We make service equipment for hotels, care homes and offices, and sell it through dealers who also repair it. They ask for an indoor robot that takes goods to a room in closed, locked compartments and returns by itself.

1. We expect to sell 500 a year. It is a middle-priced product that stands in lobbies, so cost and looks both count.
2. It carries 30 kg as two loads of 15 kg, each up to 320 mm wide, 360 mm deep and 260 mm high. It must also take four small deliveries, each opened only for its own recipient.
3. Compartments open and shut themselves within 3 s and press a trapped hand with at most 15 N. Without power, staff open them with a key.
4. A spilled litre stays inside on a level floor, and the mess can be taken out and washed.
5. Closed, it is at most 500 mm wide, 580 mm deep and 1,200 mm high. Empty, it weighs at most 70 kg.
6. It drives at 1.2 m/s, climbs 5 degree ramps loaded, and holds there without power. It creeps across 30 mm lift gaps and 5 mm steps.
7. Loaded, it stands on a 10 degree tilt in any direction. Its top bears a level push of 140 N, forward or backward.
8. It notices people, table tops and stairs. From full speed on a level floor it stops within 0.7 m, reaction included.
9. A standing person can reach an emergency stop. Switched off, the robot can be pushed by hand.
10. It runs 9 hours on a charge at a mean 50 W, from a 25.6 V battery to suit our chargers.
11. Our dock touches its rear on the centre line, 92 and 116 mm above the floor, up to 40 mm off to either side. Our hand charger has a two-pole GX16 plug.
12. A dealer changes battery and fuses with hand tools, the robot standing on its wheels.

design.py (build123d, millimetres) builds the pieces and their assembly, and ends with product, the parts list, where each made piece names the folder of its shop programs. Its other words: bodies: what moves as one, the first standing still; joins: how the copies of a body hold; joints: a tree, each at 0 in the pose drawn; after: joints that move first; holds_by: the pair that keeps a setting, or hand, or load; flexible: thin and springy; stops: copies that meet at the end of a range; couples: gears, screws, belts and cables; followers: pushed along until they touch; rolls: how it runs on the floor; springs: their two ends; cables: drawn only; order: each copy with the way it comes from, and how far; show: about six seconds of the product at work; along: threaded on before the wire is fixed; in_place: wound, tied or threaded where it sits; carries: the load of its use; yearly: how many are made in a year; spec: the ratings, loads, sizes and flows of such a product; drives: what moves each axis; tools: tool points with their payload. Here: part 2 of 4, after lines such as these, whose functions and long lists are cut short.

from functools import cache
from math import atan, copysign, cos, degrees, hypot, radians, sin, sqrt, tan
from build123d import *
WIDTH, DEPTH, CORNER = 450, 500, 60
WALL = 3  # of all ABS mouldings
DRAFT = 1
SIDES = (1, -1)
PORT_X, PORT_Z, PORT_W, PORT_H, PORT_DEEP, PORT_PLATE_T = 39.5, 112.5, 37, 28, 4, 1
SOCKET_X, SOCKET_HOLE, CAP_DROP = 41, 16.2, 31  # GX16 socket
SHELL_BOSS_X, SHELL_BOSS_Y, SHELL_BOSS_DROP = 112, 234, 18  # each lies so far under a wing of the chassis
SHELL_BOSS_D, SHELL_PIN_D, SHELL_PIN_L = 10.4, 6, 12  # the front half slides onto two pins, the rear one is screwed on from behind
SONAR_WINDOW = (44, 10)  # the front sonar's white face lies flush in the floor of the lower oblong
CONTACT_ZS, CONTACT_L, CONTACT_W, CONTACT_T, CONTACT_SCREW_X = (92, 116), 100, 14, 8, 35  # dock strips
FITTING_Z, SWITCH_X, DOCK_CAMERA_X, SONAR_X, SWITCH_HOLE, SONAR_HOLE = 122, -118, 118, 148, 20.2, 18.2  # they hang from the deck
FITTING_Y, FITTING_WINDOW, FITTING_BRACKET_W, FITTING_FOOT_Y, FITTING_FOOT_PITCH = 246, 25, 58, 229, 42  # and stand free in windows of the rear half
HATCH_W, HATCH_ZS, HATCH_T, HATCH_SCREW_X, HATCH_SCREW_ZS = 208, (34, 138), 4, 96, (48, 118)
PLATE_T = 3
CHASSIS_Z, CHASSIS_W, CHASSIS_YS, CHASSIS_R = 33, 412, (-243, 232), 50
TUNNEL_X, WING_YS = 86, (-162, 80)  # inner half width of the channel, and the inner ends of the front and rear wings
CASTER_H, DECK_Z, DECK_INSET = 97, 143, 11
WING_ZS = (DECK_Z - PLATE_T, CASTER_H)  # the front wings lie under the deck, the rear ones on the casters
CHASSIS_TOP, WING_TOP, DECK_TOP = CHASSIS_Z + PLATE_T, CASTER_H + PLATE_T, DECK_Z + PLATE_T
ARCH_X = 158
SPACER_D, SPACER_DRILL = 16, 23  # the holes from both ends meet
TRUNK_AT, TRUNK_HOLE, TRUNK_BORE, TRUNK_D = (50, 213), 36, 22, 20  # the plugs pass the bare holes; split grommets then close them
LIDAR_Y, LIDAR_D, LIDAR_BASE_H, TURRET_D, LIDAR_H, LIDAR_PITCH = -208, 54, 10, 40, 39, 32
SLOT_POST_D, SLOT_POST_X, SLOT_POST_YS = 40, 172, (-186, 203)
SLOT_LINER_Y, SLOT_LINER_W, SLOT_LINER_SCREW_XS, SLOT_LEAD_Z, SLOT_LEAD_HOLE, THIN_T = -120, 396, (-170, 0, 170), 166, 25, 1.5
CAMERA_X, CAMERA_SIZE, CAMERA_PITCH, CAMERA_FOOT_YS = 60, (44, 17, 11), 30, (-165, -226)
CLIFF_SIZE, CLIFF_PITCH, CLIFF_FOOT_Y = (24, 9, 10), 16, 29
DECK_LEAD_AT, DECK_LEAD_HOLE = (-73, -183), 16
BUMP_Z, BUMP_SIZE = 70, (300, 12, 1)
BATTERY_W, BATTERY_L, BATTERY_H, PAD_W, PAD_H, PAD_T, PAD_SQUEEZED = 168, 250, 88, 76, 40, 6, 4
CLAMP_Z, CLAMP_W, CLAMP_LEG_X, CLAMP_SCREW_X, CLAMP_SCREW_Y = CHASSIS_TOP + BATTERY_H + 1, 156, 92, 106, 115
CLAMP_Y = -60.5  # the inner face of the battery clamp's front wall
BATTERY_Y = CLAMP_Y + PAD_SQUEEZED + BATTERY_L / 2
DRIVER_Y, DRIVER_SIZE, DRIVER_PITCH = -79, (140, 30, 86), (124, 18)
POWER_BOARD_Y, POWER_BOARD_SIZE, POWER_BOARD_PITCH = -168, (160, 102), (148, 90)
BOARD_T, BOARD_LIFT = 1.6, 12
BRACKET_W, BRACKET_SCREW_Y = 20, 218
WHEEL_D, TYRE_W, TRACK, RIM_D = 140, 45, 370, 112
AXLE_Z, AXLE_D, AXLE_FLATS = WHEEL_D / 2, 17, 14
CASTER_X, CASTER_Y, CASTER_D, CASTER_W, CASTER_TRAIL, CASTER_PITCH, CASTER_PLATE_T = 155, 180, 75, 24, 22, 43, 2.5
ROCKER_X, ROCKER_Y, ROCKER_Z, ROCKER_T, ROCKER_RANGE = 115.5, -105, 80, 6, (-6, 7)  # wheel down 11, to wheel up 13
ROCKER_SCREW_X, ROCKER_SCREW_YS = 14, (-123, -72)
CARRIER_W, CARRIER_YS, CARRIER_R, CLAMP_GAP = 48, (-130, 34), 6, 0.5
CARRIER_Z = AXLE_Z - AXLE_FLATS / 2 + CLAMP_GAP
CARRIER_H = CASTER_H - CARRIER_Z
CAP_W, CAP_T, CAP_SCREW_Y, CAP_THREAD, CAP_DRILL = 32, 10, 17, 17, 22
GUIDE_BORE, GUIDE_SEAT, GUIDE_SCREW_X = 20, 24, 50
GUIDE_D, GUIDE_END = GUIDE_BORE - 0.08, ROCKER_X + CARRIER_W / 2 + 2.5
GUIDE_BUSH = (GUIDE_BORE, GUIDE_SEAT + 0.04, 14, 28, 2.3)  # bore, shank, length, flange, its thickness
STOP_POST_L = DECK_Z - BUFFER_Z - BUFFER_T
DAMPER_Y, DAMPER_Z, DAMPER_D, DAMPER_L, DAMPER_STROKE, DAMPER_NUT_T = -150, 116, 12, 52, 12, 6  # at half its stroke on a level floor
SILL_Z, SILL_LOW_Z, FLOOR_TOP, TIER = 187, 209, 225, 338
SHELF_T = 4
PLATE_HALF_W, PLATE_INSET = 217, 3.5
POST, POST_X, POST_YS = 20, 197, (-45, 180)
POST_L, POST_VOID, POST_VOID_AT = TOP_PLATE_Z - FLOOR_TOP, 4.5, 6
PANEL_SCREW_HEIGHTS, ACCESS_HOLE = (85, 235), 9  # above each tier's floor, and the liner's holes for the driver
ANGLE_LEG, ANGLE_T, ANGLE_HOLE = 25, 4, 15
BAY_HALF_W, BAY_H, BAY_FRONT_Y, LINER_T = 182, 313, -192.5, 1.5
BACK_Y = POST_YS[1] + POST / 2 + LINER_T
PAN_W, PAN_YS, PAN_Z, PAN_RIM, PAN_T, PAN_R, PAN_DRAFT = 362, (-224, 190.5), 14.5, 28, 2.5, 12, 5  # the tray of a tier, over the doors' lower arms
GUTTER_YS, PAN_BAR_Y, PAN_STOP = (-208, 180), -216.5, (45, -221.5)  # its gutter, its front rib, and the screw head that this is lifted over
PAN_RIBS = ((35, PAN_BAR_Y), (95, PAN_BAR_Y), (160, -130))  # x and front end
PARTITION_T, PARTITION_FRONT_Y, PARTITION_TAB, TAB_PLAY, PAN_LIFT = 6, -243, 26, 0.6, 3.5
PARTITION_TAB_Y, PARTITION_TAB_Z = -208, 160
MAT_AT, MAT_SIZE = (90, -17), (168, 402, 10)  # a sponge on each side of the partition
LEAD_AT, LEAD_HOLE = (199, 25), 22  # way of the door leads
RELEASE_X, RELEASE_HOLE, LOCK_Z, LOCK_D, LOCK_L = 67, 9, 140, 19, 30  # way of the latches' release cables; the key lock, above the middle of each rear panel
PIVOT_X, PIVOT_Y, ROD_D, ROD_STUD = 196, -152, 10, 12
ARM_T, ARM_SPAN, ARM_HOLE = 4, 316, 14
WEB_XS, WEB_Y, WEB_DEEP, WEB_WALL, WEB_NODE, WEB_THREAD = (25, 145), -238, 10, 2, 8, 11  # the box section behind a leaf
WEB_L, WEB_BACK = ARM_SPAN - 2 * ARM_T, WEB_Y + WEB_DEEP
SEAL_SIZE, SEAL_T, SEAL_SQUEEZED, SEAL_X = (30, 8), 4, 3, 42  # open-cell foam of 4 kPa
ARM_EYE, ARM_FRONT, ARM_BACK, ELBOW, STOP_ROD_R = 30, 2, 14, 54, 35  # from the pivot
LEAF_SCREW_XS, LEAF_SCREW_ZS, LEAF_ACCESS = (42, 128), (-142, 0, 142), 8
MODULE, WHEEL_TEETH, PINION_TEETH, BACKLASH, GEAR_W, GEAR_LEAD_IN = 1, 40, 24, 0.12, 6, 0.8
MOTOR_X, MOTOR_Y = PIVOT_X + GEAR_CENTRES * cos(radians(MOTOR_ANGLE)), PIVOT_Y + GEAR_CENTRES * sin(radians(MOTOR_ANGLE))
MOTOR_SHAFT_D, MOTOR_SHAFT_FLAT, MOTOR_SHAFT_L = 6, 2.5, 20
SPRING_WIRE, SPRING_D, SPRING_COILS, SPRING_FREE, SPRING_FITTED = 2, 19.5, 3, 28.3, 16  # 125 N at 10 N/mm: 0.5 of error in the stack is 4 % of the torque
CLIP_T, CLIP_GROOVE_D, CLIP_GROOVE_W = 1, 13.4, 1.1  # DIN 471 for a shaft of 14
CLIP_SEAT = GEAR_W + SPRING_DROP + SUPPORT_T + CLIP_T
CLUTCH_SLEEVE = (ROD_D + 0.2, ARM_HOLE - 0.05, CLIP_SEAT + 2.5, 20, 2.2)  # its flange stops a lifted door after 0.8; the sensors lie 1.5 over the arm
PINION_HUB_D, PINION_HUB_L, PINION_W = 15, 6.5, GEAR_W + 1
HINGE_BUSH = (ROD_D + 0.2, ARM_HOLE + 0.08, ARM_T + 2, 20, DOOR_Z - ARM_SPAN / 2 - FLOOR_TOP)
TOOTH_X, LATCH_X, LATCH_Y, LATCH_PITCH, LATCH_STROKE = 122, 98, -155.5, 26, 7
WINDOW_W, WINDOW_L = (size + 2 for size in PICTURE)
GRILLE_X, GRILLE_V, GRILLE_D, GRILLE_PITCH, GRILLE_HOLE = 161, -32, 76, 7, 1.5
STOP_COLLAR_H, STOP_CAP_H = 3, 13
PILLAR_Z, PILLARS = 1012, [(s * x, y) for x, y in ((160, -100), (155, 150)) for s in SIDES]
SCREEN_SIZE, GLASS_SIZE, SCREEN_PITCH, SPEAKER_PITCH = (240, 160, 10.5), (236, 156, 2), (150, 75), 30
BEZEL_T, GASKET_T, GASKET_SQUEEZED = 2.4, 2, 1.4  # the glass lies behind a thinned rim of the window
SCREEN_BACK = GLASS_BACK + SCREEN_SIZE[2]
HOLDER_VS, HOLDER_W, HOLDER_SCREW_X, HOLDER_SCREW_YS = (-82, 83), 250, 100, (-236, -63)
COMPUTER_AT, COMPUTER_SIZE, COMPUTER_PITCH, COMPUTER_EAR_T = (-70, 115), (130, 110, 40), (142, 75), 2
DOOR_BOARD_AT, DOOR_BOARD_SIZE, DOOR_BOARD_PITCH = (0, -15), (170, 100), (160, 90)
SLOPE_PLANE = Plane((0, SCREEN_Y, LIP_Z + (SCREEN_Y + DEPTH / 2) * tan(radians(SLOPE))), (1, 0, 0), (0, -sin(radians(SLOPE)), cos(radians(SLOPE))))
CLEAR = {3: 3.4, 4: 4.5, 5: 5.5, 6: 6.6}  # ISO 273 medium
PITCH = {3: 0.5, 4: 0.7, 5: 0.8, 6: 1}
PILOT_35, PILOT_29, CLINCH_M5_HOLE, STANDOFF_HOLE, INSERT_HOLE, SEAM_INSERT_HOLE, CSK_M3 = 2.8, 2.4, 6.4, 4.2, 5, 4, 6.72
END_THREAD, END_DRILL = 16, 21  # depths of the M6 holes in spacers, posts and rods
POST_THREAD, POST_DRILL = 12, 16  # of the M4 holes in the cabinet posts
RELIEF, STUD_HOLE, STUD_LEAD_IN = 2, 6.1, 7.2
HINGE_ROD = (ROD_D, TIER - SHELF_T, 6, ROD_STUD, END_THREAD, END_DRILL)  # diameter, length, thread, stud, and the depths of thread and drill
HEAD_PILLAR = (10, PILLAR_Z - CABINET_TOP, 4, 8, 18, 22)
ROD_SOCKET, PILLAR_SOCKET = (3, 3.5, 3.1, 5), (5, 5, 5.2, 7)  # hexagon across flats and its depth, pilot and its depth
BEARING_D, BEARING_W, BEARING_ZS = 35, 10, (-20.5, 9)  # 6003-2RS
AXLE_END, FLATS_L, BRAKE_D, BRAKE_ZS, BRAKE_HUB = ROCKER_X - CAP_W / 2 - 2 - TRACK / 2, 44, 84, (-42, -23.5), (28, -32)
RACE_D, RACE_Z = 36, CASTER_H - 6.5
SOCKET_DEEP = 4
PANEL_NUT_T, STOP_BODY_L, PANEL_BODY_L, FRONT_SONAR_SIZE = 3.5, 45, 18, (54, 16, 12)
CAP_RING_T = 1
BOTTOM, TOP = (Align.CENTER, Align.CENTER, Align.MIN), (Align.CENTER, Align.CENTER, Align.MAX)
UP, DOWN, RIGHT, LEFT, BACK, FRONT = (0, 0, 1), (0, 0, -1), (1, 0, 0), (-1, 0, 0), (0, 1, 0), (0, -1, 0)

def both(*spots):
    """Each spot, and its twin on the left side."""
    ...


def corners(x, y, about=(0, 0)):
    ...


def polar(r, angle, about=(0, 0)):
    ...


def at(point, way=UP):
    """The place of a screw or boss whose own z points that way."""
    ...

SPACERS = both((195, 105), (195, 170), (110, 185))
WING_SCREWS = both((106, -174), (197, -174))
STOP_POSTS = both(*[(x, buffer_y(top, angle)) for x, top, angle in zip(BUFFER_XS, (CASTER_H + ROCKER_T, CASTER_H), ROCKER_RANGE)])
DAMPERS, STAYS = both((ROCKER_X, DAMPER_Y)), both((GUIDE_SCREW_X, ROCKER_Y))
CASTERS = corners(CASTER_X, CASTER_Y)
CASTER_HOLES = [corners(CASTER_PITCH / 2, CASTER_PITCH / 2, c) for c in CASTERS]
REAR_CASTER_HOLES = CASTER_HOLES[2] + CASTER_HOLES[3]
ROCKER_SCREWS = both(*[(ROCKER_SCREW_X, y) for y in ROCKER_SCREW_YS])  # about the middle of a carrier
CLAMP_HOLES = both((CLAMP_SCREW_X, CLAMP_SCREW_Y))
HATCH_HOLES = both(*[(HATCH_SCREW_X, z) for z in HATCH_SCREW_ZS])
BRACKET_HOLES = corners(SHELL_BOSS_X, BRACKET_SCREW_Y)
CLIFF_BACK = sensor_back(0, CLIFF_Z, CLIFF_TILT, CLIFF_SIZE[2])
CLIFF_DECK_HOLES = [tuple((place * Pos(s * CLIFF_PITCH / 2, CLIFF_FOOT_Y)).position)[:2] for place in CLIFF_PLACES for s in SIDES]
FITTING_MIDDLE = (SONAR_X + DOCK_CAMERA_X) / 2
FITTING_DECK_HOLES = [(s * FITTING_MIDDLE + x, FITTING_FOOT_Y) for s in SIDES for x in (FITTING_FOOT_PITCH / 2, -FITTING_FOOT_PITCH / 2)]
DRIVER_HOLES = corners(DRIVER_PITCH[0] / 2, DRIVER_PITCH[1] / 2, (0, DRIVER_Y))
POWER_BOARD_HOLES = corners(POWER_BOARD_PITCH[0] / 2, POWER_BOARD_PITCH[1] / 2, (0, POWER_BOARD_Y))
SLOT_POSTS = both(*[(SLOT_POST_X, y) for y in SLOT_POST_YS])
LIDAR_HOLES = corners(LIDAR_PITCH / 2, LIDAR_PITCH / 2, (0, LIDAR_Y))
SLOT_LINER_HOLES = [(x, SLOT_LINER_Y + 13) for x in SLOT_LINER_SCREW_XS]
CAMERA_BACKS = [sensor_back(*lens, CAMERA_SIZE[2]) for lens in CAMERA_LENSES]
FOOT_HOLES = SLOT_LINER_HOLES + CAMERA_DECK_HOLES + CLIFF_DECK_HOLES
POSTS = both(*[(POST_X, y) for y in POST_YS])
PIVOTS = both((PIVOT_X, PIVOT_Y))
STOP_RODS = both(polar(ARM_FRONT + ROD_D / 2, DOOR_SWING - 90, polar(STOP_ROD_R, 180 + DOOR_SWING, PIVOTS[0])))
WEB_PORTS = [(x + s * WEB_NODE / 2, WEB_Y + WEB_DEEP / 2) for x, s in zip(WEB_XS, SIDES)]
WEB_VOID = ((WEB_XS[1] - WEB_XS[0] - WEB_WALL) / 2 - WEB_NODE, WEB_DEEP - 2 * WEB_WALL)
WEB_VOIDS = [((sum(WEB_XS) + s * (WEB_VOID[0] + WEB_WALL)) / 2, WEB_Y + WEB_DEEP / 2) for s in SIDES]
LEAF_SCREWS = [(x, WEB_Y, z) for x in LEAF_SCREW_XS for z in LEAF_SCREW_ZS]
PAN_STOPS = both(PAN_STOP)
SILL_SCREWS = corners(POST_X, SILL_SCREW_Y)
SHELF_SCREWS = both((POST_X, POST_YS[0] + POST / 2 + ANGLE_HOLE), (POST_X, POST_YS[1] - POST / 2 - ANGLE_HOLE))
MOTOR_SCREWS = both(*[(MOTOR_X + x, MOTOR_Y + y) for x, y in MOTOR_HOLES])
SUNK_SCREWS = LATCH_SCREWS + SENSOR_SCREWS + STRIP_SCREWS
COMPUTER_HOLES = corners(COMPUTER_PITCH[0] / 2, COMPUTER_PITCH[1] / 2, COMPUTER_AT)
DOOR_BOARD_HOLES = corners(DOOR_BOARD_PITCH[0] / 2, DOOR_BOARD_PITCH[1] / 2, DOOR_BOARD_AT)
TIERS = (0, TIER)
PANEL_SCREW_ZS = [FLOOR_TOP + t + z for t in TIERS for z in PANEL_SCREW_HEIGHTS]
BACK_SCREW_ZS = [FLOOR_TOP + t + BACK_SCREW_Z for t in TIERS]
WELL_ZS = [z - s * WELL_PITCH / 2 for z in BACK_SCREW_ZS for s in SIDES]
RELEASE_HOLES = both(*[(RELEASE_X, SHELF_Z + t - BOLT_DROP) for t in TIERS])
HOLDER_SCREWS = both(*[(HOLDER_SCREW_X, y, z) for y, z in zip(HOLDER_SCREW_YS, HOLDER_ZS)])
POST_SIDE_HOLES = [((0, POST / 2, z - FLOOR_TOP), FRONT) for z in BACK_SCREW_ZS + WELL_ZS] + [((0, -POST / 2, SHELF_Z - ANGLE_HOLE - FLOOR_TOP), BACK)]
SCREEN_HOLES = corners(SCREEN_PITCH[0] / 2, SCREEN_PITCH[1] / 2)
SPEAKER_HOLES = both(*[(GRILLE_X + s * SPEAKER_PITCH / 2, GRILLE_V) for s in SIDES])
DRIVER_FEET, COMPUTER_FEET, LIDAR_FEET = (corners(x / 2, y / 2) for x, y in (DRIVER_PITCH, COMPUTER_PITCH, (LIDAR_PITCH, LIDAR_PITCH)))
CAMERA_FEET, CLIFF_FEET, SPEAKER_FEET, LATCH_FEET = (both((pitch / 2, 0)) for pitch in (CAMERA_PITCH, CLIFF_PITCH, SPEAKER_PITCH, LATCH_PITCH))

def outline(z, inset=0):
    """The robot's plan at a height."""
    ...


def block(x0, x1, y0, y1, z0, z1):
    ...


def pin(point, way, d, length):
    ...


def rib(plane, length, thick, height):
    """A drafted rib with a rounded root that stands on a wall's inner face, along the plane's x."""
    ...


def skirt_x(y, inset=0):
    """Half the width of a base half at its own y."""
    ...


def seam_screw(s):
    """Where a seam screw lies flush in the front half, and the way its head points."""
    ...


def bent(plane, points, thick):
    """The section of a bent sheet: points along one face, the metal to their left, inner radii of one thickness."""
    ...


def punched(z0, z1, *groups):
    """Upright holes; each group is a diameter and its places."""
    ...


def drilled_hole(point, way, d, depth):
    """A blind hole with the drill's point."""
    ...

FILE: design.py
def tapped(point, way, size, thread, drill):
    """A blind tapped hole: the thread, and the tap drill beyond it."""
    return pin(point, way, size, thread).fuse(drilled_hole(point, way, size - PITCH[size], drill))


def turned(*points):
    """Half a section about z, as radius and height."""
    with BuildSketch(Plane.XZ) as section:
        Polygon(*points, align=None)
    return section.sketch


def teeth(z, count):
    """An involute spur gear of 20 degrees, with a tooth on +x."""
    pitch = MODULE * count / 2
    base, tip, root = pitch * cos(radians(20)), pitch + MODULE, pitch - 1.25 * MODULE
    roll = lambda r: degrees(sqrt(max((r / base) ** 2 - 1, 0)) - atan(sqrt(max((r / base) ** 2 - 1, 0))))
    half = lambda r: 90 / count - degrees(BACKLASH / 2 / pitch) + roll(pitch) - roll(r)
    radii = [root + (tip - root) * k / 5 for k in range(6)]
    with BuildSketch(Plane.XY.offset(z)) as gear:
        with BuildLine():
            for k in range(count):
                middle, step = k * 360 / count, 360 / count
                for s in SIDES:
                    Spline(*[polar(r, middle + s * half(r)) for r in radii])
                ThreePointArc(*[polar(tip, middle + s * half(tip)) for s in (-1, 0, 1)])
                ThreePointArc(*[polar(root, middle + a) for a in (half(root), step / 2, step - half(root))])
        make_face()
    return gear.sketch


# ================================================================ base frame
def make_chassis():
    """A channel that holds the battery and the rockers' axle, with wings bent out under the deck and over the rear casters."""
    (front, rear), (front_wing, rear_wing), outer = CHASSIS_YS, WING_YS, TUNNEL_X + PLATE_T
    hat = [(-CHASSIS_W, WING_ZS[0]), (-outer, WING_ZS[0]), (-outer, CHASSIS_Z), (outer, CHASSIS_Z), (outer, WING_ZS[0]), (CHASSIS_W, WING_ZS[0])]
    with BuildPart() as chassis:
        extrude(bent(Plane.XZ.offset(-rear), hat, PLATE_T), rear - front)
        with BuildSketch(Plane.YZ):
            with Locations((front_wing, WING_TOP)):
                RectangleRounded(DEPTH, DEPTH, 10, align=(Align.MIN, Align.MIN))
            with Locations((rear_wing - 2, WING_TOP)):  # relief beside the rear wing's bend
                SlotOverall(6 * PLATE_T + 2, 4, rotation=90)
            with Locations((rear_wing, WING_TOP - 2 * PLATE_T)):
                Rectangle(DEPTH, DEPTH, align=(Align.MIN, Align.MIN))
        extrude(amount=CHASSIS_W, both=True, mode=Mode.SUBTRACT)
        mirror(extrude(bent(Plane.XZ.offset(-rear), [(outer, ROCKER_Z), (outer, WING_ZS[1]), (CHASSIS_W, WING_ZS[1])], PLATE_T), rear - rear_wing), Plane.YZ)
        with BuildSketch():
            with Locations((0, (front + rear) / 2)):
                RectangleRounded(CHASSIS_W, rear - front, CHASSIS_R)
        extrude(amount=DECK_Z, mode=Mode.INTERSECT)
        add(punched(0, DECK_Z, (CLEAR[6], SPACERS), (CLINCH_M5_HOLE, REAR_CASTER_HOLES + CLAMP_HOLES + BRACKET_HOLES + WING_SCREWS), (CLEAR[4], DRIVER_HOLES),
                    (STANDOFF_HOLE, POWER_BOARD_HOLES), (CLEAR[5], STAYS)), mode=Mode.SUBTRACT)
        add(punched(0, DECK_Z, (12, SLOT_POSTS[:2]), (5, CLIFF_DECK_HOLES[:4])), mode=Mode.SUBTRACT)  # room for the screws under the deck
        add(pin((-outer, ROCKER_Y, ROCKER_Z), RIGHT, GUIDE_BORE, 2 * outer), mode=Mode.SUBTRACT)
    return chassis.part


def make_deck():
    with BuildPart() as deck:
        extrude(outline(DECK_Z, DECK_INSET), PLATE_T)
        with BuildSketch(Plane.XY.offset(DECK_Z)):
            with Locations(*both((ARCH_X + 50, 0))):
                RectangleRounded(100, 80, 8)
        extrude(amount=PLATE_T, mode=Mode.SUBTRACT)
        add(punched(DECK_Z, DECK_TOP, (CLEAR[6], SPACERS + STOP_POSTS + SLOT_POSTS), (CLEAR[5], WING_SCREWS), (10, BRACKET_HOLES[:2]), (CLEAR[3], LIDAR_HOLES),
                    (3, FOOT_HOLES + FITTING_DECK_HOLES), (DAMPER_D + 0.3, DAMPERS), (TRUNK_HOLE, [TRUNK_AT]), (DECK_LEAD_HOLE, [DECK_LEAD_AT])), mode=Mode.SUBTRACT)
    return deck.part


def tapped_post(d, length, ends=2, thread=END_THREAD, drill=END_DRILL):
    """A round post with an M6 hole in its upper end, or in both."""
    with BuildPart() as post:
        Cylinder(d / 2, length, align=BOTTOM)
        chamfer(post.edges().filter_by(GeomType.CIRCLE), 0.5)
        add([tapped(p, way, 6, thread, drill) for p, way in (((0, 0, length), DOWN), ((0, 0, 0), UP))[:ends]], mode=Mode.SUBTRACT)
    return post.part


def make_spacer():
    return tapped_post(SPACER_D, DECK_Z - WING_TOP, drill=SPACER_DRILL)


def make_guide():
    """The axle of both rockers. It lies in the chassis's walls, and two screws through sleeves on the chassis's floor keep it from turning."""
    with BuildPart() as guide:
        add(tapped_post(GUIDE_D, 2 * GUIDE_END))
        add([pin((-GUIDE_D, 0, GUIDE_END + s * GUIDE_SCREW_X), RIGHT, 5, 2 * GUIDE_D) for s in SIDES], mode=Mode.SUBTRACT)
    return guide.part


def make_stop_post():
    """Tapped through, for its screw and the buffer's stud."""
    return tapped_post(SPACER_D, STOP_POST_L, 1, STOP_POST_L, STOP_POST_L)


def make_slot_post():
    return tapped_post(SLOT_POST_D, FLOOR_TOP - PLATE_T - DECK_TOP)


def make_wheel_carrier():
    """The hub of a rocker, with a slot underneath for the flats of the motor's shaft; y = 0 is that shaft."""
    front, rear = CARRIER_YS
    with BuildPart() as carrier:
        with BuildSketch():
            with Locations((0, (front + rear) / 2)):
                RectangleRounded(CARRIER_W, rear - front, CARRIER_R)
        extrude(amount=CARRIER_H)
        Box(CARRIER_W, AXLE_D + 0.2, AXLE_FLATS - CLAMP_GAP, align=BOTTOM, mode=Mode.SUBTRACT)
        add(pin((-CARRIER_W / 2, ROCKER_Y, ROCKER_Z - CARRIER_Z), RIGHT, GUIDE_SEAT, CARRIER_W), mode=Mode.SUBTRACT)
        add([tapped((0, s * CAP_SCREW_Y, 0), UP, 6, CAP_THREAD, CAP_DRILL) for s in SIDES], mode=Mode.SUBTRACT)
        add([tapped((x, y, CARRIER_H), DOWN, 6, CAP_THREAD, CAP_DRILL) for x, y in ROCKER_SCREWS], mode=Mode.SUBTRACT)
    return carrier.part


def make_rocker_plate():
    """The arm from the right carrier to its caster, about its mid plane; turned over, it serves the left one."""
    inner, outer, half = ROCKER_X - CARRIER_W / 2, ROCKER_X + CARRIER_W / 2, CASTER_PITCH / 2 + 8.5
    rear, (x, y) = ROCKER_SCREW_YS[1] + 10, CASTERS[0]
    with BuildPart() as plate:
        with BuildSketch() as arm:
            Polygon((inner, rear), (inner, y + half), (x - half, y - half), (x + half, y - half), (x + half, y + half), (outer, ROCKER_Y), (outer, rear), align=None)
            fillet(arm.vertices(), CARRIER_R)
        extrude(amount=ROCKER_T / 2, both=True)
        add(punched(-ROCKER_T, ROCKER_T, (CLEAR[6], [(ROCKER_X + u, v) for u, v in ROCKER_SCREWS]), (5, CASTER_HOLES[0])), mode=Mode.SUBTRACT)
    return plate.part


def make_axle_cap():
    with BuildPart() as cap:
        with BuildSketch():
            RectangleRounded(CAP_W, 2 * CAP_SCREW_Y + 22, 4)
            with Locations(*[(0, s * CAP_SCREW_Y) for s in SIDES]):
                Circle(CLEAR[6] / 2, mode=Mode.SUBTRACT)
        extrude(amount=CAP_T)
    return cap.part


def flanged_bush(bore, shank, length, flange, thick):
    """A bush whose flange stands on z = 0 and whose shank, with its lead-in, points down."""
    with BuildPart() as bush:
        revolve(turned((bore / 2, -length), (shank / 2 - 0.5, -length), (shank / 2, 0.5 - length), (shank / 2, 0), (flange / 2, 0),
                       (flange / 2, thick - 0.5), (flange / 2 - 0.5, thick), (bore / 2, thick)), Axis.Z)
    return bush.part


def make_guide_bush():
    return flanged_bush(*GUIDE_BUSH)


def make_hinge_bush():
    return flanged_bush(*HINGE_BUSH)


def make_battery_clamp():
    """A roof over the battery, on which the leads lie. Its front wall ends the battery's way in, and its foot is screwed down under the motor driver."""
    foot, x = CLAMP_SCREW_X + 10, CLAMP_LEG_X
    with BuildPart() as clamp:
        extrude(bent(Plane.YZ, [(DRIVER_Y - DRIVER_SIZE[1] / 2 - 1, CHASSIS_TOP), (CLAMP_Y, CHASSIS_TOP), (CLAMP_Y, CLAMP_Z), (BATTERY_Y + BATTERY_L / 2 - 4, CLAMP_Z)], THIN_T), CLAMP_W / 2, both=True)
        extrude(bent(Plane.XZ.offset(-CLAMP_SCREW_Y), [(-foot, WING_TOP), (-x, WING_TOP), (-x, CLAMP_Z), (x, CLAMP_Z), (x, WING_TOP), (foot, WING_TOP)], THIN_T), 25, both=True)
        add(punched(WING_TOP, WING_TOP + THIN_T, (CLEAR[5], CLAMP_HOLES)), mode=Mode.SUBTRACT)
        add(punched(CHASSIS_TOP, CHASSIS_TOP + THIN_T, (CLEAR[4], DRIVER_HOLES)), mode=Mode.SUBTRACT)
    return clamp.part


def make_battery_hatch():
    """Drawn flat, y up. It carries the dock strips, and holds the battery by its handle against the pad."""
    with BuildPart() as hatch:
        with BuildSketch():
            with Locations((0, sum(HATCH_ZS) / 2)):
                RectangleRounded(HATCH_W, HATCH_ZS[1] - HATCH_ZS[0], 8)
            with Locations(*HATCH_HOLES, *both(*[(CONTACT_SCREW_X, z) for z in CONTACT_ZS])):
                Circle(CLEAR[4] / 2, mode=Mode.SUBTRACT)
            with Locations(*[(0, z) for z in CONTACT_ZS]):  # each terminal bears on its strip, not on the plastic
                SlotOverall(22, CONTACT_W - 3, mode=Mode.SUBTRACT)
        extrude(amount=HATCH_T)
    return hatch.part


def make_battery_pad():
    with BuildPart() as pad:
        with BuildSketch():
            RectangleRounded(PAD_W, PAD_H, 5)
        extrude(amount=PAD_T)
    return pad.part


def make_shell_bracket(hole=CLINCH_M5_HOLE):
    """It stays under a wing, which is z = 0, and carries a nut for the rear shell."""
    with BuildPart() as bracket:
        extrude(bent(Plane.YZ, [(9 - BRACKET_SCREW_Y, 0), (-SHELL_BOSS_Y, 0), (-SHELL_BOSS_Y, -SHELL_BOSS_DROP - 9)], PLATE_T), BRACKET_W / 2, both=True)
        add([pin((0, -BRACKET_SCREW_Y, 0), DOWN, CLEAR[5], PLATE_T), pin((0, -SHELL_BOSS_Y, -SHELL_BOSS_DROP), BACK, hole, PLATE_T)], mode=Mode.SUBTRACT)
    return bracket.part


def make_pin_bracket():
    """The same for the front shell, whose boss slides onto a clinched stud."""
    return make_shell_bracket(SHELL_PIN_D)


def make_seam_block():
    """Cemented into the rear half, it laps under the front one and takes the seam screw in an insert."""
    inner, (point, way) = skirt_x(0, WALL) - 9, seam_screw(1)
    with BuildPart() as lap:
        with BuildSketch(Plane.XY.offset(-5)):
            Polygon((inner, -15), (skirt_x(-15, WALL) - 1, -15), (skirt_x(-13, WALL), -13), (skirt_x(0, WALL), 0), (skirt_x(-30, WALL), 30), (inner, 30), align=None)
        extrude(amount=10)
        add(pin((*point[:2], 0), -Vector(way), SEAM_INSERT_HOLE, 14), mode=Mode.SUBTRACT)
    return lap.part


def make_slot_liner():
    """The black wall behind the lidar."""
    with BuildPart() as liner:
        extrude(bent(Plane.YZ, [(SLOT_LINER_Y, SILL_Z - 1), (SLOT_LINER_Y, DECK_TOP), (SLOT_LINER_Y + 21, DECK_TOP)], THIN_T), SLOT_LINER_W / 2, both=True)
        add(punched(DECK_TOP, DECK_TOP + THIN_T, (CLEAR[3], SLOT_LINER_HOLES)), mode=Mode.SUBTRACT)
        add(pin((0, SLOT_LINER_Y, SLOT_LEAD_Z), BACK, SLOT_LEAD_HOLE, THIN_T), mode=Mode.SUBTRACT)
    return liner.part


def tilted_bracket(back, size, feet, foot_y):
    """A foot on the deck, ahead or behind, and a leaning plate behind a sensor with an open notch for its lead."""
    top = back.from_local_coords((0, min(size[1] / 2, 7), 0))
    ahead = foot_y < top.Y
    z = DECK_TOP + THIN_T * ahead
    heel = top.Y - (top.Z - z) * back.y_dir.Y / back.y_dir.Z
    with BuildPart() as bracket:
        extrude(bent(Plane.YZ, [(top.Y, top.Z), (heel, z), (foot_y + (-6 if ahead else 6), z)], THIN_T), size[0] / 2, both=True)
        add(punched(DECK_TOP, DECK_TOP + THIN_T, (CLEAR[3], [(x, foot_y) for x, _ in feet])), mode=Mode.SUBTRACT)
        with BuildSketch(back):
            with Locations((0, 6)):
                RectangleRounded(7, 20, 2)
            with Locations(*feet):
                Circle(CLEAR[3] / 2)
        extrude(amount=-THIN_T, mode=Mode.SUBTRACT)
    return bracket.part


def make_camera_bracket():
    return tilted_bracket(CAMERA_BACKS[0], CAMERA_SIZE, CAMERA_FEET, CAMERA_FOOT_YS[0])


def make_upward_camera_bracket():
    return tilted_bracket(CAMERA_BACKS[1], CAMERA_SIZE, CAMERA_FEET, CAMERA_FOOT_YS[1])


def make_cliff_bracket():
    return tilted_bracket(CLIFF_BACK, CLIFF_SIZE, CLIFF_FEET, CLIFF_FOOT_Y)


def fitting_bracket(right_hole):
    """It hangs under the deck and holds two fittings behind the rear shell, which so comes off without a lead."""
    with BuildPart() as bracket:
        extrude(bent(Plane.YZ, [(FITTING_Y, FITTING_Z - 15), (FITTING_Y, DECK_Z), (FITTING_FOOT_Y - 6, DECK_Z)], THIN_T), FITTING_BRACKET_W / 2, both=True)
        add(punched(DECK_Z - THIN_T, DECK_Z, (CLEAR[3], both((FITTING_FOOT_PITCH / 2, FITTING_FOOT_Y)))), mode=Mode.SUBTRACT)
        add([pin((s * (SONAR_X - FITTING_MIDDLE), FITTING_Y, FITTING_Z), FRONT, d, THIN_T) for s, d in zip(SIDES, (right_hole, SONAR_HOLE))], mode=Mode.SUBTRACT)
    return bracket.part


def make_sonar_bracket():
    return fitting_bracket(SONAR_HOLE)


def make_switch_bracket():
    return fitting_bracket(SWITCH_HOLE)


def make_dock_strip():
    with BuildPart() as strip:
        with BuildSketch():
            SlotOverall(CONTACT_L, CONTACT_W)
        extrude(amount=CONTACT_T)
        add([tapped((x, 0, 0), UP, 4, 4.5, 6) for x in (-CONTACT_SCREW_X, 0, CONTACT_SCREW_X)], mode=Mode.SUBTRACT)  # blind, so the face stays whole
    return strip.part


def make_port_plate():
    with BuildPart() as plate:
        with BuildSketch():
            RectangleRounded(PORT_W - 1, PORT_H - 1, 3.5)
            with Locations((SOCKET_X - PORT_X, 0)):
                Circle(SOCKET_HOLE / 2, mode=Mode.SUBTRACT)
        extrude(amount=PORT_PLATE_T)
    return plate.part


def bare_board(size, pitch):
    with BuildPart() as board:
        with BuildSketch():
            RectangleRounded(*size, 3)
            with GridLocations(*pitch, 2, 2):
                Circle(1.6, mode=Mode.SUBTRACT)
        extrude(amount=BOARD_T)
    return board.part


def make_power_board():
    return bare_board(POWER_BOARD_SIZE, POWER_BOARD_PITCH)


def make_door_board():
    return bare_board(DOOR_BOARD_SIZE, DOOR_BOARD_PITCH)


# ================================================================ cabinet frame
def plate_outline(z):
    with BuildSketch(Plane.XY.offset(z)) as plan:
        RectangleRounded(2 * PLATE_HALF_W, DEPTH - 2 * PLATE_INSET, CORNER - PLATE_INSET)
    return plan.sketch


def make_cabinet_floor():
    z = FLOOR_TOP - PLATE_T
    with BuildPart() as floor:
        extrude(plate_outline(z), PLATE_T)
        add(punched(z, FLOOR_TOP, (CLEAR[6], SLOT_POSTS + POSTS), (STUD_HOLE, PIVOTS + STOP_RODS), (3, SILL_SCREWS), (4, PAN_STOPS), (TRUNK_HOLE, [TRUNK_AT])), mode=Mode.SUBTRACT)
    return floor.part

@cache
def drive_plate():
    """What the shelf and the top plate share: each carries the drives, latches and trim of the doors under it."""
    with BuildPart() as plate:
        extrude(plate_outline(0), SHELF_T)
        add(punched(0, SHELF_T, (8, both((MOTOR_X, MOTOR_Y))), (CLEAR[3], MOTOR_SCREWS), (LEAD_HOLE, both(LEAD_AT))), mode=Mode.SUBTRACT)
        with Locations(*[at((x, y, 0), DOWN) for x, y in PIVOTS + STOP_RODS]):
            CounterSinkHole(STUD_HOLE / 2, STUD_LEAD_IN / 2, counter_sink_angle=90)
        with Locations(*[(x, y, SHELF_T) for x, y in SUNK_SCREWS]):
            CounterSinkHole(CLEAR[3] / 2, CSK_M3 / 2, counter_sink_angle=90)
    return plate.part


def make_shelf():
    with BuildPart() as shelf:
        add(drive_plate())
        add(block(-WIDTH, WIDTH, BACK_Y - LINER_T, DEPTH, 0, SHELF_T), mode=Mode.SUBTRACT)
        with BuildSketch():
            with Locations(*both(*[(POST_X + POST, y) for y in POST_YS])):
                Rectangle(3 * POST + 1, POST + 1)
        extrude(amount=SHELF_T, mode=Mode.SUBTRACT)
        add(punched(0, SHELF_T, (CLEAR[4], SHELF_SCREWS), (4, PAN_STOPS)), mode=Mode.SUBTRACT)
    return shelf.part


def make_top_plate():
    with BuildPart() as plate:
        add(drive_plate())
        add(punched(0, SHELF_T, (CLEAR[6], POSTS), (CLEAR[4], PILLARS), (4, COMPUTER_HOLES), (STANDOFF_HOLE, DOOR_BOARD_HOLES), (TRUNK_HOLE, [TRUNK_AT])), mode=Mode.SUBTRACT)
    return plate.part


def make_cabinet_post():
    """A square extrusion with a void in each corner and a solid cross for the threads."""
    with BuildPart() as post:
        with BuildSketch():
            RectangleRounded(POST, POST, 1)
            with Locations(*corners(POST_VOID_AT, POST_VOID_AT)):
                Circle(POST_VOID / 2, mode=Mode.SUBTRACT)
        extrude(amount=POST_L)
        add([tapped((0, 0, z), way, 6, END_THREAD, END_DRILL) for z, way in ((0, UP), (POST_L, DOWN))], mode=Mode.SUBTRACT)
        add([tapped(p, way, 4, POST_THREAD, POST_DRILL) for p, way in POST_SIDE_HOLES], mode=Mode.SUBTRACT)
        add([pin((-POST / 2, 0, z - FLOOR_TOP), RIGHT, CLEAR[4], POST) for z in PANEL_SCREW_ZS], mode=Mode.SUBTRACT)
    return post.part


def make_shelf_angle():
    with BuildPart() as angle:
        with BuildSketch(Plane.YZ):
            Polygon((0, 0), (ANGLE_LEG, 0), (ANGLE_LEG, ANGLE_T), (ANGLE_T, ANGLE_T), (ANGLE_T, ANGLE_LEG), (0, ANGLE_LEG), align=None)
        extrude(amount=POST / 2, both=True)
        add([pin((0, ANGLE_HOLE, 0), UP, 4, ANGLE_T), pin((0, 0, ANGLE_HOLE), BACK, CLEAR[4], ANGLE_T)], mode=Mode.SUBTRACT)
    return angle.part


def hex_socket(point, way, flats, deep, pilot, pilot_deep):
    """A broached socket for the driver, with room for the chips under it."""
    with BuildPart() as socket:
        with BuildSketch(Plane(point, RIGHT, way)):
            RegularPolygon(flats / 2, 6, major_radius=False)
        extrude(amount=deep)
        add(drilled_hole(point, way, pilot, pilot_deep))
    return socket.part


def studded_rod(d, length, size, stud, thread, drill, socket):
    """A rod with a stud on top, a tapped hole below, and a socket in the end from which it is driven."""
    neck, r = size / 2 - 0.7 * PITCH[size], d / 2
    with BuildPart() as rod:
        revolve(turned((0, 0), (r - 0.5, 0), (r, 0.5), (r, length - 0.5), (r - 0.5, length), (neck, length), (neck, length + RELIEF), (size / 2, length + RELIEF),
                       (size / 2, length + stud - 0.7), (size / 2 - 0.7, length + stud), (0, length + stud)), Axis.Z)
        add([tapped((0, 0, 0), UP, size, thread, drill), socket], mode=Mode.SUBTRACT)
    return rod.part


def make_hinge_rod():
    return studded_rod(*HINGE_ROD, hex_socket((0, 0, HINGE_ROD[1] + ROD_STUD), DOWN, *ROD_SOCKET))


def make_head_pillar():
    return studded_rod(*HEAD_PILLAR, hex_socket((0, 0, 0), UP, *PILLAR_SOCKET))


def make_bay_liner():
    """Ceiling and side walls of a tier; z = 0 is its floor."""
    bend, outer = 2 * LINER_T, BAY_HALF_W + LINER_T
    slot, stop = (PARTITION_T + TAB_PLAY) / 2, WEB_BACK + SEAL_SQUEEZED + LINER_T
    with BuildPart() as liner:
        extrude(bent(Plane.XZ.offset(bend - BACK_Y), [(-BAY_HALF_W, 0), (-BAY_HALF_W, BAY_H), (BAY_HALF_W, BAY_H), (BAY_HALF_W, 0)], LINER_T), BACK_Y - bend - BAY_FRONT_Y)
        mirror(extrude(bent(Plane.XY, [(outer, BACK_Y - 10), (outer, BACK_Y - LINER_T), (POST_X + POST / 2, BACK_Y - LINER_T)], LINER_T), BAY_H - 10), Plane.YZ)
        # two tongues stop the doors, and the partition's tab stands between them
        tongue = [(BAY_FRONT_Y + 10, BAY_H + LINER_T), (stop, BAY_H + LINER_T), (stop, BAY_H + 14)]
        mirror(extrude(bent(Plane.YZ.offset(slot), tongue, LINER_T), SEAL_X + SEAL_SIZE[0] / 2 + 3 - slot), Plane.YZ)
        add(block(-WIDTH, WIDTH, BAY_FRONT_Y, PIVOT_Y + ARM_EYE / 2 + 3, 0, PAN_Z), mode=Mode.SUBTRACT)  # the door's lower arm passes here
        with BuildSketch(Plane.XY.offset(BAY_H)):
            with Locations(*PILLARS):  # a driver reaches the head's screws
                Circle(ACCESS_HOLE / 2)
        extrude(amount=LINER_T, mode=Mode.SUBTRACT)
        add([pin((-outer, y, z), RIGHT, ACCESS_HOLE, 2 * outer) for y in POST_YS for z in PANEL_SCREW_HEIGHTS], mode=Mode.SUBTRACT)  # and those of the side panels
        add([pin(p, FRONT, 5, LINER_T) for z in BACK_SCREW_ZS[:1] + WELL_ZS[:2] for p in both((POST_X, BACK_Y, z - FLOOR_TOP))], mode=Mode.SUBTRACT)
    return liner.part


def make_back_plate():
    """The back of both tiers, drawn flat; y counts up from the lower floor."""
    with BuildPart() as plate:
        with BuildSketch():
            with Locations((0, POST_L / 2 - 2)):
                RectangleRounded(2 * POST_X + POST, POST_L - 5, 3)
            with Locations(*both(*[(POST_X, z - FLOOR_TOP) for z in BACK_SCREW_ZS + WELL_ZS])):
                Circle(CLEAR[4] / 2, mode=Mode.SUBTRACT)
            with Locations(*[(0, t + PARTITION_TAB_Z + PAN_LIFT / 2) for t in TIERS]):
                Rectangle(PARTITION_T + TAB_PLAY, PARTITION_TAB + TAB_PLAY + PAN_LIFT, mode=Mode.SUBTRACT)
            with Locations(*[(x, z - FLOOR_TOP) for x, z in RELEASE_HOLES]):
                Circle(RELEASE_HOLE / 2, mode=Mode.SUBTRACT)
        extrude(amount=LINER_T)
    return plate.part


@cache
def tray_body(wall=0):
    """The tray with its gutter as one solid, or with a wall the room inside it."""
    (front, rear), skin = PAN_YS, PAN_T - wall
    with BuildPart() as body:
        with BuildSketch(Plane((0, (front + rear) / 2, PAN_RIM))):
            RectangleRounded(PAN_W - 2 * wall, rear - front - 2 * wall, PAN_R - wall)
        extrude(amount=PAN_RIM - PAN_Z - wall, dir=DOWN, taper=PAN_DRAFT)
        fillet(body.edges().group_by(Axis.Z)[0], 4 - wall)
        with BuildSketch(Plane((0, sum(GUTTER_YS) / 2, wall))):
            RectangleRounded(PARTITION_T + TAB_PLAY + 2 * skin, GUTTER_YS[1] - GUTTER_YS[0] + 2 * skin, 1 + skin)
        extrude(amount=PAN_Z + 1, taper=-DRAFT)
    return body.part


def make_tray():
    """It stands on ribs above the doors' lower arms and holds 1.6 litres; lifted over two screw heads, it slides out to be washed. z = 0 is the tier's floor."""
    end = PAN_YS[1] - 8
    with BuildPart() as tray:
        add(tray_body())
        add(tray_body(PAN_T), mode=Mode.SUBTRACT)
        add(rib(Plane((0, PAN_BAR_Y, PAN_Z), RIGHT, DOWN), 2 * PAN_RIBS[1][0] + 6, 1.6, PAN_Z))
        for x, start in both(*PAN_RIBS):
            add(rib(Plane((x, (start + end) / 2, PAN_Z), BACK, DOWN), end - start, 1.6, PAN_Z))
    return tray.part


def make_partition():
    """Drawn flat: x runs to the rear, y up. It stands in the tray's gutter and comes out with it, which leaves the tier's whole width."""
    low, top, rear = PAN_RIM + 1, BAY_H - PAN_LIFT, BACK_Y - 0.5
    with BuildPart() as partition:
        with BuildSketch(Plane.XY.offset(-PARTITION_T / 2)):
            with Locations((PARTITION_FRONT_Y, low)):
                RectangleRounded(rear - PARTITION_FRONT_Y, top - low, 3, align=(Align.MIN, Align.MIN))
            with Locations((sum(GUTTER_YS) / 2, PAN_T)):
                RectangleRounded(GUTTER_YS[1] - GUTTER_YS[0] - 2, 2 * low, 3, align=(Align.CENTER, Align.MIN))
            with Locations((PARTITION_TAB_Y, top)):
                RectangleRounded(PARTITION_TAB, 18, 2)
            with Locations((rear, PARTITION_TAB_Z)):
                RectangleRounded(8, PARTITION_TAB, 2)
        extrude(amount=PARTITION_T)
    return partition.part


def make_tray_mat():
    """A washable sponge that lies in the tray beside the partition."""
    with BuildPart() as mat:
        with BuildSketch():
            RectangleRounded(*MAT_SIZE[:2], 10)
        extrude(amount=MAT_SIZE[2])
    return mat.part


def make_door_seal():
    with BuildPart() as seal:
        Box(*SEAL_SIZE, SEAL_T, align=BOTTOM)
    return seal.part


# ================================================================ door mechanism
def make_door_carrier():
    """An extruded box behind the right leaf, with a screw port at each edge; turned over, it serves the left one."""
    with BuildPart() as carrier:
        with BuildSketch():
            with Locations((sum(WEB_XS) / 2, WEB_Y + WEB_DEEP / 2)):
                RectangleRounded(WEB_XS[1] - WEB_XS[0], WEB_DEEP, 1)
            with Locations(*WEB_VOIDS):
                RectangleRounded(*WEB_VOID, 1, mode=Mode.SUBTRACT)
            with Locations(*WEB_PORTS):
                Circle((4 - PITCH[4]) / 2, mode=Mode.SUBTRACT)
        extrude(amount=WEB_L / 2, both=True)
        add([pin((x, y, s * WEB_L / 2), (0, 0, -s), 4, WEB_THREAD) for x, y in WEB_PORTS for s in SIDES], mode=Mode.SUBTRACT)
        add([pin(p, BACK, 4, WEB_WALL) for p in LEAF_SCREWS] + [pin((x, WEB_BACK, z), FRONT, LEAF_ACCESS, WEB_WALL) for x, _, z in LEAF_SCREWS], mode=Mode.SUBTRACT)
    return carrier.part


def make_door_arm():
    """Cranked round the side panel's edge, and drawn about its mid plane. A ramp of 37 degrees behind its tooth lets the door slam."""
    inner, outer, heel, back = WEB_XS[0] - 2, WEB_XS[1] + 2, TOOTH_X + 6, PIVOT_Y + ARM_BACK
    elbow, throat = (PIVOT_X - ELBOW, PIVOT_Y - ARM_FRONT), (104, WEB_Y + 16)
    with BuildPart() as arm:
        with BuildSketch() as plan:
            Polygon((inner, WEB_Y), (outer, WEB_Y), (outer, WEB_Y + 16), elbow, (PIVOT_X, PIVOT_Y - ARM_FRONT), (PIVOT_X, back), (TOOTH_X + 7.5, back), (TOOTH_X, PIVOT_Y + 4),
                    (TOOTH_X, PIVOT_Y), (heel, PIVOT_Y), (heel, PIVOT_Y - 13), throat, (throat[0] - 14, WEB_BACK), (inner, WEB_BACK), align=None)
            fillet([plan.vertices().sort_by_distance(corner)[0] for corner in (elbow, throat)], 4)
            with Locations((PIVOT_X, PIVOT_Y)):
                Circle(ARM_EYE / 2)
                Circle(ARM_HOLE / 2, mode=Mode.SUBTRACT)
            with Locations(*WEB_PORTS):
                Circle(CLEAR[4] / 2, mode=Mode.SUBTRACT)
        extrude(amount=ARM_T / 2, both=True)
    return arm.part


def gear_blank(count, z0, z1):
    """The turned blank of a gear; a chamfer at z1 leads its teeth into mesh."""
    tip, lead_in = MODULE * (count / 2 + 1), copysign(GEAR_LEAD_IN, z1 - z0)
    with BuildPart() as blank:
        revolve(turned((0, z0), (tip + 1, z0), (tip + 1, z1 - lead_in * (1 + 1 / GEAR_LEAD_IN)), (tip - GEAR_LEAD_IN, z1), (0, z1)), Axis.Z)
    return blank.part


def make_door_wheel():
    """The clutch spring clamps it between a dry lining (friction 0.35, radius 11.2) and the sleeve's greased flange (0.1, radius 8.5).
    It slips at 0.6 N m: that is 0.37 N m at the gearmotor, 3 N at the door's free edge and 11 N in the gap beside its hinge."""
    with BuildPart() as wheel:
        extrude(teeth(0, WHEEL_TEETH), GEAR_W)
        add(gear_blank(WHEEL_TEETH, 0, GEAR_W), mode=Mode.INTERSECT)
        Hole(ARM_HOLE / 2)
    return wheel.part


def make_clutch_sleeve():
    """It holds wheel, lining, arm, spring and washer between its flange and a circlip; its bore is the door's upper bearing."""
    with BuildPart() as sleeve:
        add(flanged_bush(*CLUTCH_SLEEVE))
        with BuildSketch(Plane.XY.offset(-CLIP_SEAT)):
            Circle(ARM_HOLE)
            Circle(CLIP_GROOVE_D / 2, mode=Mode.SUBTRACT)
        extrude(amount=CLIP_GROOVE_W, mode=Mode.SUBTRACT)
    return sleeve.part


def make_clutch_spring():
    """Closed and ground at both ends; it presses up on the arm's eye."""
    return make_washer(SPRING_D - 2 * SPRING_WIRE, SPRING_D, SPRING_FITTED)


def make_door_pinion():
    with BuildPart() as pinion:
        extrude(teeth(PINION_HUB_L, PINION_TEETH), PINION_W)
        add(gear_blank(PINION_TEETH, PINION_HUB_L + PINION_W, PINION_HUB_L), mode=Mode.INTERSECT)
        Cylinder(PINION_HUB_D / 2, PINION_HUB_L, align=BOTTOM)
        Hole(MOTOR_SHAFT_D / 2)
        add(pin((0, 0, PINION_HUB_L / 2), RIGHT, 3, PINION_HUB_D / 2), mode=Mode.SUBTRACT)
    return pinion.part


# ================================================================ inside the head
def make_screen_holder():
    """A sloped plate behind the screen, with a wing for each speaker and a level flange at each end."""
    front, rear = [(p.Y, p.Z) for p in (SLOPE_PLANE.from_local_coords((0, v, -SCREEN_BACK)) for v in HOLDER_VS)]
    under = SLOPE_PLANE.offset(-SCREEN_BACK - THIN_T)
    with BuildPart() as holder:
        extrude(bent(Plane.YZ, [(HOLDER_SCREW_YS[1] + 7, rear[1]), rear, front, (HOLDER_SCREW_YS[0] - 6, front[1])], THIN_T), HOLDER_W / 2, both=True)
        with BuildSketch(under):
            with Locations((0, GRILLE_V)):
                RectangleRounded(2 * GRILLE_X + 60, 60, 12)
        extrude(amount=THIN_T)
        with BuildSketch(under):
            RectangleRounded(60, 30, 6)
            with Locations(*both((GRILLE_X, GRILLE_V))):
                Circle(5)
            with Locations(*SCREEN_HOLES, *SPEAKER_HOLES):
                Circle(CLEAR[3] / 2)
        extrude(amount=THIN_T, mode=Mode.SUBTRACT)
        add([pin(p, DOWN, CLEAR[3], THIN_T) for p in HOLDER_SCREWS], mode=Mode.SUBTRACT)
    return holder.part


def make_screen_gasket():
    with BuildPart() as gasket:
        with BuildSketch():
            RectangleRounded(GLASS_SIZE[0] - 1, GLASS_SIZE[1] - 1, 3)
            RectangleRounded(WINDOW_W + 1, WINDOW_L + 1.4, 2, mode=Mode.SUBTRACT)
        extrude(amount=GASKET_T)
    return gasket.part


# ================================================================ bought units
def make_hub_stator():
    """The fixed shaft with its flats, and the wound core; z points outward from the tyre's middle."""
    with BuildPart() as stator:
        add([pin((0, 0, AXLE_END), UP, AXLE_D, BEARING_ZS[1] + BEARING_W - AXLE_END), pin((0, 0, BEARING_ZS[0] + BEARING_W), UP, 22, BEARING_ZS[1] - BEARING_ZS[0] - BEARING_W)])
        with BuildSketch(Plane.XY.offset(-9)):
            Circle(RIM_D / 2 - 8)
            with PolarLocations(RIM_D / 2 - 14, 18):
                Rectangle(16, 4, mode=Mode.SUBTRACT)
        extrude(amount=16.5)
        with Locations(*both((AXLE_FLATS / 2 + 2, 0, AXLE_END))):
            Box(4, AXLE_D, FLATS_L, align=BOTTOM, mode=Mode.SUBTRACT)
    return stator.part


def make_hub_brake():
    """The spring-applied brake on the fixed shaft; the rotor's hub reaches into it, and the motor's leads leave at its rim."""
    (back, face), (hub, end), shaft, rim = BRAKE_ZS, BRAKE_HUB, AXLE_D / 2, BRAKE_D / 2
    return ring((shaft, back), (rim - 1, back), (rim, back + 1), (rim, face), (hub / 2 + 0.5, face), (hub / 2 + 0.5, end - 1), (shaft, end - 1))


def make_hub_rotor():
    """The magnet ring between its two covers, and the hub that takes the brake's disc."""
    w, rim, seat, (inner, outer) = TYRE_W / 2, RIM_D / 2, BEARING_D / 2, BEARING_ZS
    with BuildPart() as rotor:
        revolve(turned((9.5, BRAKE_HUB[1]), (BRAKE_HUB[0] / 2, BRAKE_HUB[1]), (BRAKE_HUB[0] / 2, -w), (rim, -w), (rim, w), (0, w), (0, w - 2.5), (15, w - 2.5), (15, outer + BEARING_W), (seat, outer + BEARING_W), (seat, outer), (seat + 4, outer), (seat + 8, w - 4),
                       (rim - 7, w - 4), (rim - 7, 4 - w), (seat + 8, 4 - w), (seat + 4, inner + BEARING_W), (seat, inner + BEARING_W), (seat, inner), (15, inner), (15, inner - 0.5), (9.5, inner - 0.5)), Axis.Z)
    return rotor.part


def make_hub_bearing():
    with BuildPart() as bearing:
        Cylinder(BEARING_D / 2, BEARING_W, align=BOTTOM)
        Hole(AXLE_D / 2 + 0.03)
    return bearing.part


def make_tyre():
    with BuildPart() as tyre:
        Cylinder(WHEEL_D / 2, TYRE_W)
        fillet(tyre.edges().filter_by(GeomType.CIRCLE), 8)
        Hole(RIM_D / 2)
    return tyre.part


def make_caster_plate():
    with BuildPart() as plate:
        with BuildSketch(Plane.XY.offset(CASTER_H)):
            RectangleRounded(CASTER_PITCH + 15, CASTER_PITCH + 15, 6)
            with GridLocations(CASTER_PITCH, CASTER_PITCH, 2, 2):
                Circle(CLEAR[5] / 2, mode=Mode.SUBTRACT)
        extrude(amount=-CASTER_PLATE_T)
        add(pin((0, 0, RACE_Z), UP, RACE_D, 5))
        with Locations((0, 0, CASTER_H)):
            CounterBoreHole(5.05, 8, 4)
    return plate.part


def make_caster_fork():
    axle, inner = (CASTER_TRAIL, CASTER_D / 2), CASTER_W / 2 + 1
    with BuildPart() as fork:
        with BuildSketch(Plane.YZ):
            Polygon((-11, RACE_Z - 1), (-11, RACE_Z - 14), (axle[0] - 7, axle[1] - 3), (axle[0] + 8, axle[1] + 1), (11, RACE_Z - 1), align=None)
            with Locations(axle):
                Circle(9)
        extrude(amount=inner + 2.5, both=True)
        add(block(-inner, inner, -30, 40, 0, RACE_Z - 4), mode=Mode.SUBTRACT)
        add([pin((0, 0, RACE_Z), DOWN, RACE_D, 4), pin((0, 0, RACE_Z), UP, 10, 4), pin((0, 0, CASTER_H - 3.9), UP, 15, 2), pin((-inner - 3, *axle), RIGHT, 8, 2 * inner + 6)])
    return fork.part


def make_caster_wheel():
    with BuildPart() as wheel:
        Cylinder(CASTER_D / 2, CASTER_W)
        fillet(wheel.edges().filter_by(GeomType.CIRCLE), 5)
        Cylinder(9, CASTER_W + 1.8)
        Hole(4.04)
    return wheel.part


# Sockets of the bought units: the mouth in the unit's own coordinates, the way that it faces, and its size.
BATTERY_PORTS = {"supply": ((-62, BATTERY_L / 2, 46), BACK, (16, 9)), "data": ((-44, BATTERY_L / 2, 46), BACK, (12, 8))}
DRIVER_PORTS = {"supply": ((32, -DRIVER_SIZE[1] / 2, 69), FRONT, (16, 9)), "bus": ((60, -DRIVER_SIZE[1] / 2, 69), FRONT, (12, 8)),
                **{s: ((s * DRIVER_SIZE[0] / 2, 0, 78), (s, 0, 0), (24, 12)) for s in SIDES}}
COMPUTER_ROWS = {29: ("supply", "driver", "lidar", "base"), 18: ("right sonar", "left sonar", "dock camera", "right camera", "left camera")}
COMPUTER_PORTS = {**{name: ((COMPUTER_SIZE[0] / 2, 40 - 20 * k, z), RIGHT, (16, 9)) for z, row in COMPUTER_ROWS.items() for k, name in enumerate(row)},
                  **{name: ((x, -COMPUTER_SIZE[1] / 2, 25), FRONT, (16, 9)) for name, x in (("speakers", -48), ("screen", -28), ("doors", 48))}}


def keyed_socket(mouth, way, size):
    """A keyed socket: one corner is cut off."""
    with BuildPart() as pocket:
        with BuildSketch(Plane(mouth, RIGHT if way[0] == 0 else BACK, way)) as section:
            Rectangle(*size)
            chamfer(section.vertices()[0], 2)
        extrude(amount=-SOCKET_DEEP)
    return pocket.part


def cased(size, radius, holes=(), thread=4, deep=8, fins=0, ports=None):
    """A bought box that stands on z = 0, with tapped holes in its underside, cooling grooves on top, and its sockets."""
    with BuildPart() as case:
        with BuildSketch():
            RectangleRounded(*size[:2], radius)
        extrude(amount=size[2])
        if holes:
            add(punched(0, deep, (thread, holes)), mode=Mode.SUBTRACT)
        if fins:
            with Locations((0, 0, size[2])):
                with GridLocations(9, 1, fins, 1):
                    Box(5, size[1], 6, align=TOP, mode=Mode.SUBTRACT)
        if ports:
            add([keyed_socket(*port) for port in ports.values()], mode=Mode.SUBTRACT)
    return case.part


def make_battery():
    """A drawer pack: its sockets and its handle face the hatch."""
    reach = DEPTH / 2 - BATTERY_Y - BATTERY_L / 2
    with BuildPart() as battery:
        add(cased((BATTERY_W, BATTERY_L, BATTERY_H), 6, ports=BATTERY_PORTS))
        chamfer(battery.edges().group_by(Axis.Z)[0], 2)
        with BuildSketch(Plane((0, BATTERY_L / 2, 8))):
            RectangleRounded(BATTERY_W - 12, 2 * reach, 6)
            RectangleRounded(BATTERY_W - 36, 2 * reach - 24, 6, mode=Mode.SUBTRACT)
        extrude(amount=14)
    return battery.part


def make_motor_driver():
    return cased(DRIVER_SIZE, 3, DRIVER_FEET, fins=7, ports=DRIVER_PORTS)


def make_computer():
    with BuildPart() as computer:
        add(cased(COMPUTER_SIZE, 6, fins=13, ports=COMPUTER_PORTS))
        with BuildSketch():
            RectangleRounded(COMPUTER_PITCH[0] + 12, COMPUTER_PITCH[1] + 15, 4)
            with Locations(*COMPUTER_FEET):
                Circle(CLEAR[4] / 2, mode=Mode.SUBTRACT)
        extrude(amount=COMPUTER_EAR_T)
    return computer.part


def make_lidar():
    with BuildPart() as lidar:
        revolve(turned((0, 0), (LIDAR_D / 2, 0), (LIDAR_D / 2, LIDAR_BASE_H - 1), (TURRET_D / 2, LIDAR_BASE_H + 3), (TURRET_D / 2, LIDAR_H - 2), (TURRET_D / 2 - 2, LIDAR_H), (0, LIDAR_H)), Axis.Z)
        add(punched(0, 6, (3, LIDAR_FEET)), mode=Mode.SUBTRACT)
    return lidar.part


def make_depth_camera():
    with BuildPart() as camera:
        add(cased(CAMERA_SIZE, 4, CAMERA_FEET, 3, 6))
        add(punched(CAMERA_SIZE[2] - 0.5, CAMERA_SIZE[2], (7, [(-13, 0), (0, 0), (13, 0)])), mode=Mode.SUBTRACT)
    return camera.part


def make_screen():
    return cased(SCREEN_SIZE, 3, SCREEN_HOLES, 3, 6, ports={"link": ((0, 0, 0), DOWN, (20, 9))})


def make_screen_glass():
    return cased(GLASS_SIZE, 3)


def make_speaker():
    with BuildPart() as speaker:
        revolve(turned((0, 0), (20, 0), (27, 8), (27, 11), (23, 11), (8, 7.5), (0, 9)), Axis.Z)
        add(punched(0, 6, (3, SPEAKER_FEET)), mode=Mode.SUBTRACT)
    return speaker.part


def panel_unit(thread, length, flange, high, nose=0, nose_high=0):
    """A threaded barrel behind a panel at z = 0, with its flange and nose in front."""
    with BuildPart() as unit:
        Cylinder(flange / 2, high, align=BOTTOM)
        if nose:
            Cylinder(nose / 2, high + nose_high, align=BOTTOM)
        chamfer(unit.edges().group_by(Axis.Z)[-1], 0.6)
        Cylinder(thread / 2, length, align=TOP)
    return unit.part


def make_panel_nut(thread):
    with BuildPart() as nut:
        with BuildSketch():
            RegularPolygon(thread / 2 + 2.5, 6, major_radius=False)
            Circle(thread / 2, mode=Mode.SUBTRACT)
        extrude(amount=PANEL_NUT_T)
    return nut.part


def make_stop_body():
    return panel_unit(22, STOP_BODY_L, 26, STOP_COLLAR_H)


def make_stop_cap():
    with BuildPart() as cap:
        Cylinder(13.5, STOP_CAP_H, align=BOTTOM)
        fillet(cap.edges().group_by(Axis.Z)[-1], 2.5)
    return cap.part


def make_charge_socket():
    with BuildPart() as socket:
        add(panel_unit(16, PANEL_BODY_L, 18, 1.5, 15, 4))
        with Locations((0, 0, 5.5)):
            Hole(6, 5)
        add(punched(0, 4.5, (2, both((2.5, 0)))))
    return socket.part


def make_dust_cap():
    """The socket's rubber cap, hanging by its tether from a ring under the socket's flange."""
    with BuildPart() as cap:
        Cylinder(10, CAP_RING_T, align=BOTTOM)
        Hole(8)
        with BuildSketch(Plane.YZ):
            Polygon((-9, 0), (-11, 0), (-14, 4), (-18, 7), (-23, 7), (-23, 8.5), (-17.5, 8.5), (-13, 5), (-10, CAP_RING_T), (-9, CAP_RING_T), align=None)
        extrude(amount=1.5, both=True)
        add([pin((0, -CAP_DROP, 4), UP, 21, 7), pin((0, -CAP_DROP, 11), UP, 17, 8)])
        fillet(cap.edges().group_by(Axis.Z)[-1], 2.5)
        add(pin((0, -CAP_DROP, 4), UP, 14.6, 6), mode=Mode.SUBTRACT)
    return cap.part


def make_main_switch():
    return panel_unit(20, PANEL_BODY_L, 23, DEPTH / 2 - FITTING_Y, 15, 3)


def make_sonar():
    return panel_unit(18, PANEL_BODY_L, 22, DEPTH / 2 - FITTING_Y)


def make_front_sonar():
    """Its nose fills the window; z = 0 is the face that is taped behind it."""
    with BuildPart() as sonar:
        Box(*FRONT_SONAR_SIZE, align=TOP)
        with BuildSketch():
            SlotOverall(*[size - 0.4 for size in SONAR_WINDOW])
        extrude(amount=WALL)
    return sonar.part


def make_bump_strip():
    with BuildPart() as strip:
        Box(*BUMP_SIZE, align=BOTTOM)
        Box(14, BUMP_SIZE[1], 5, align=BOTTOM)
    return strip.part
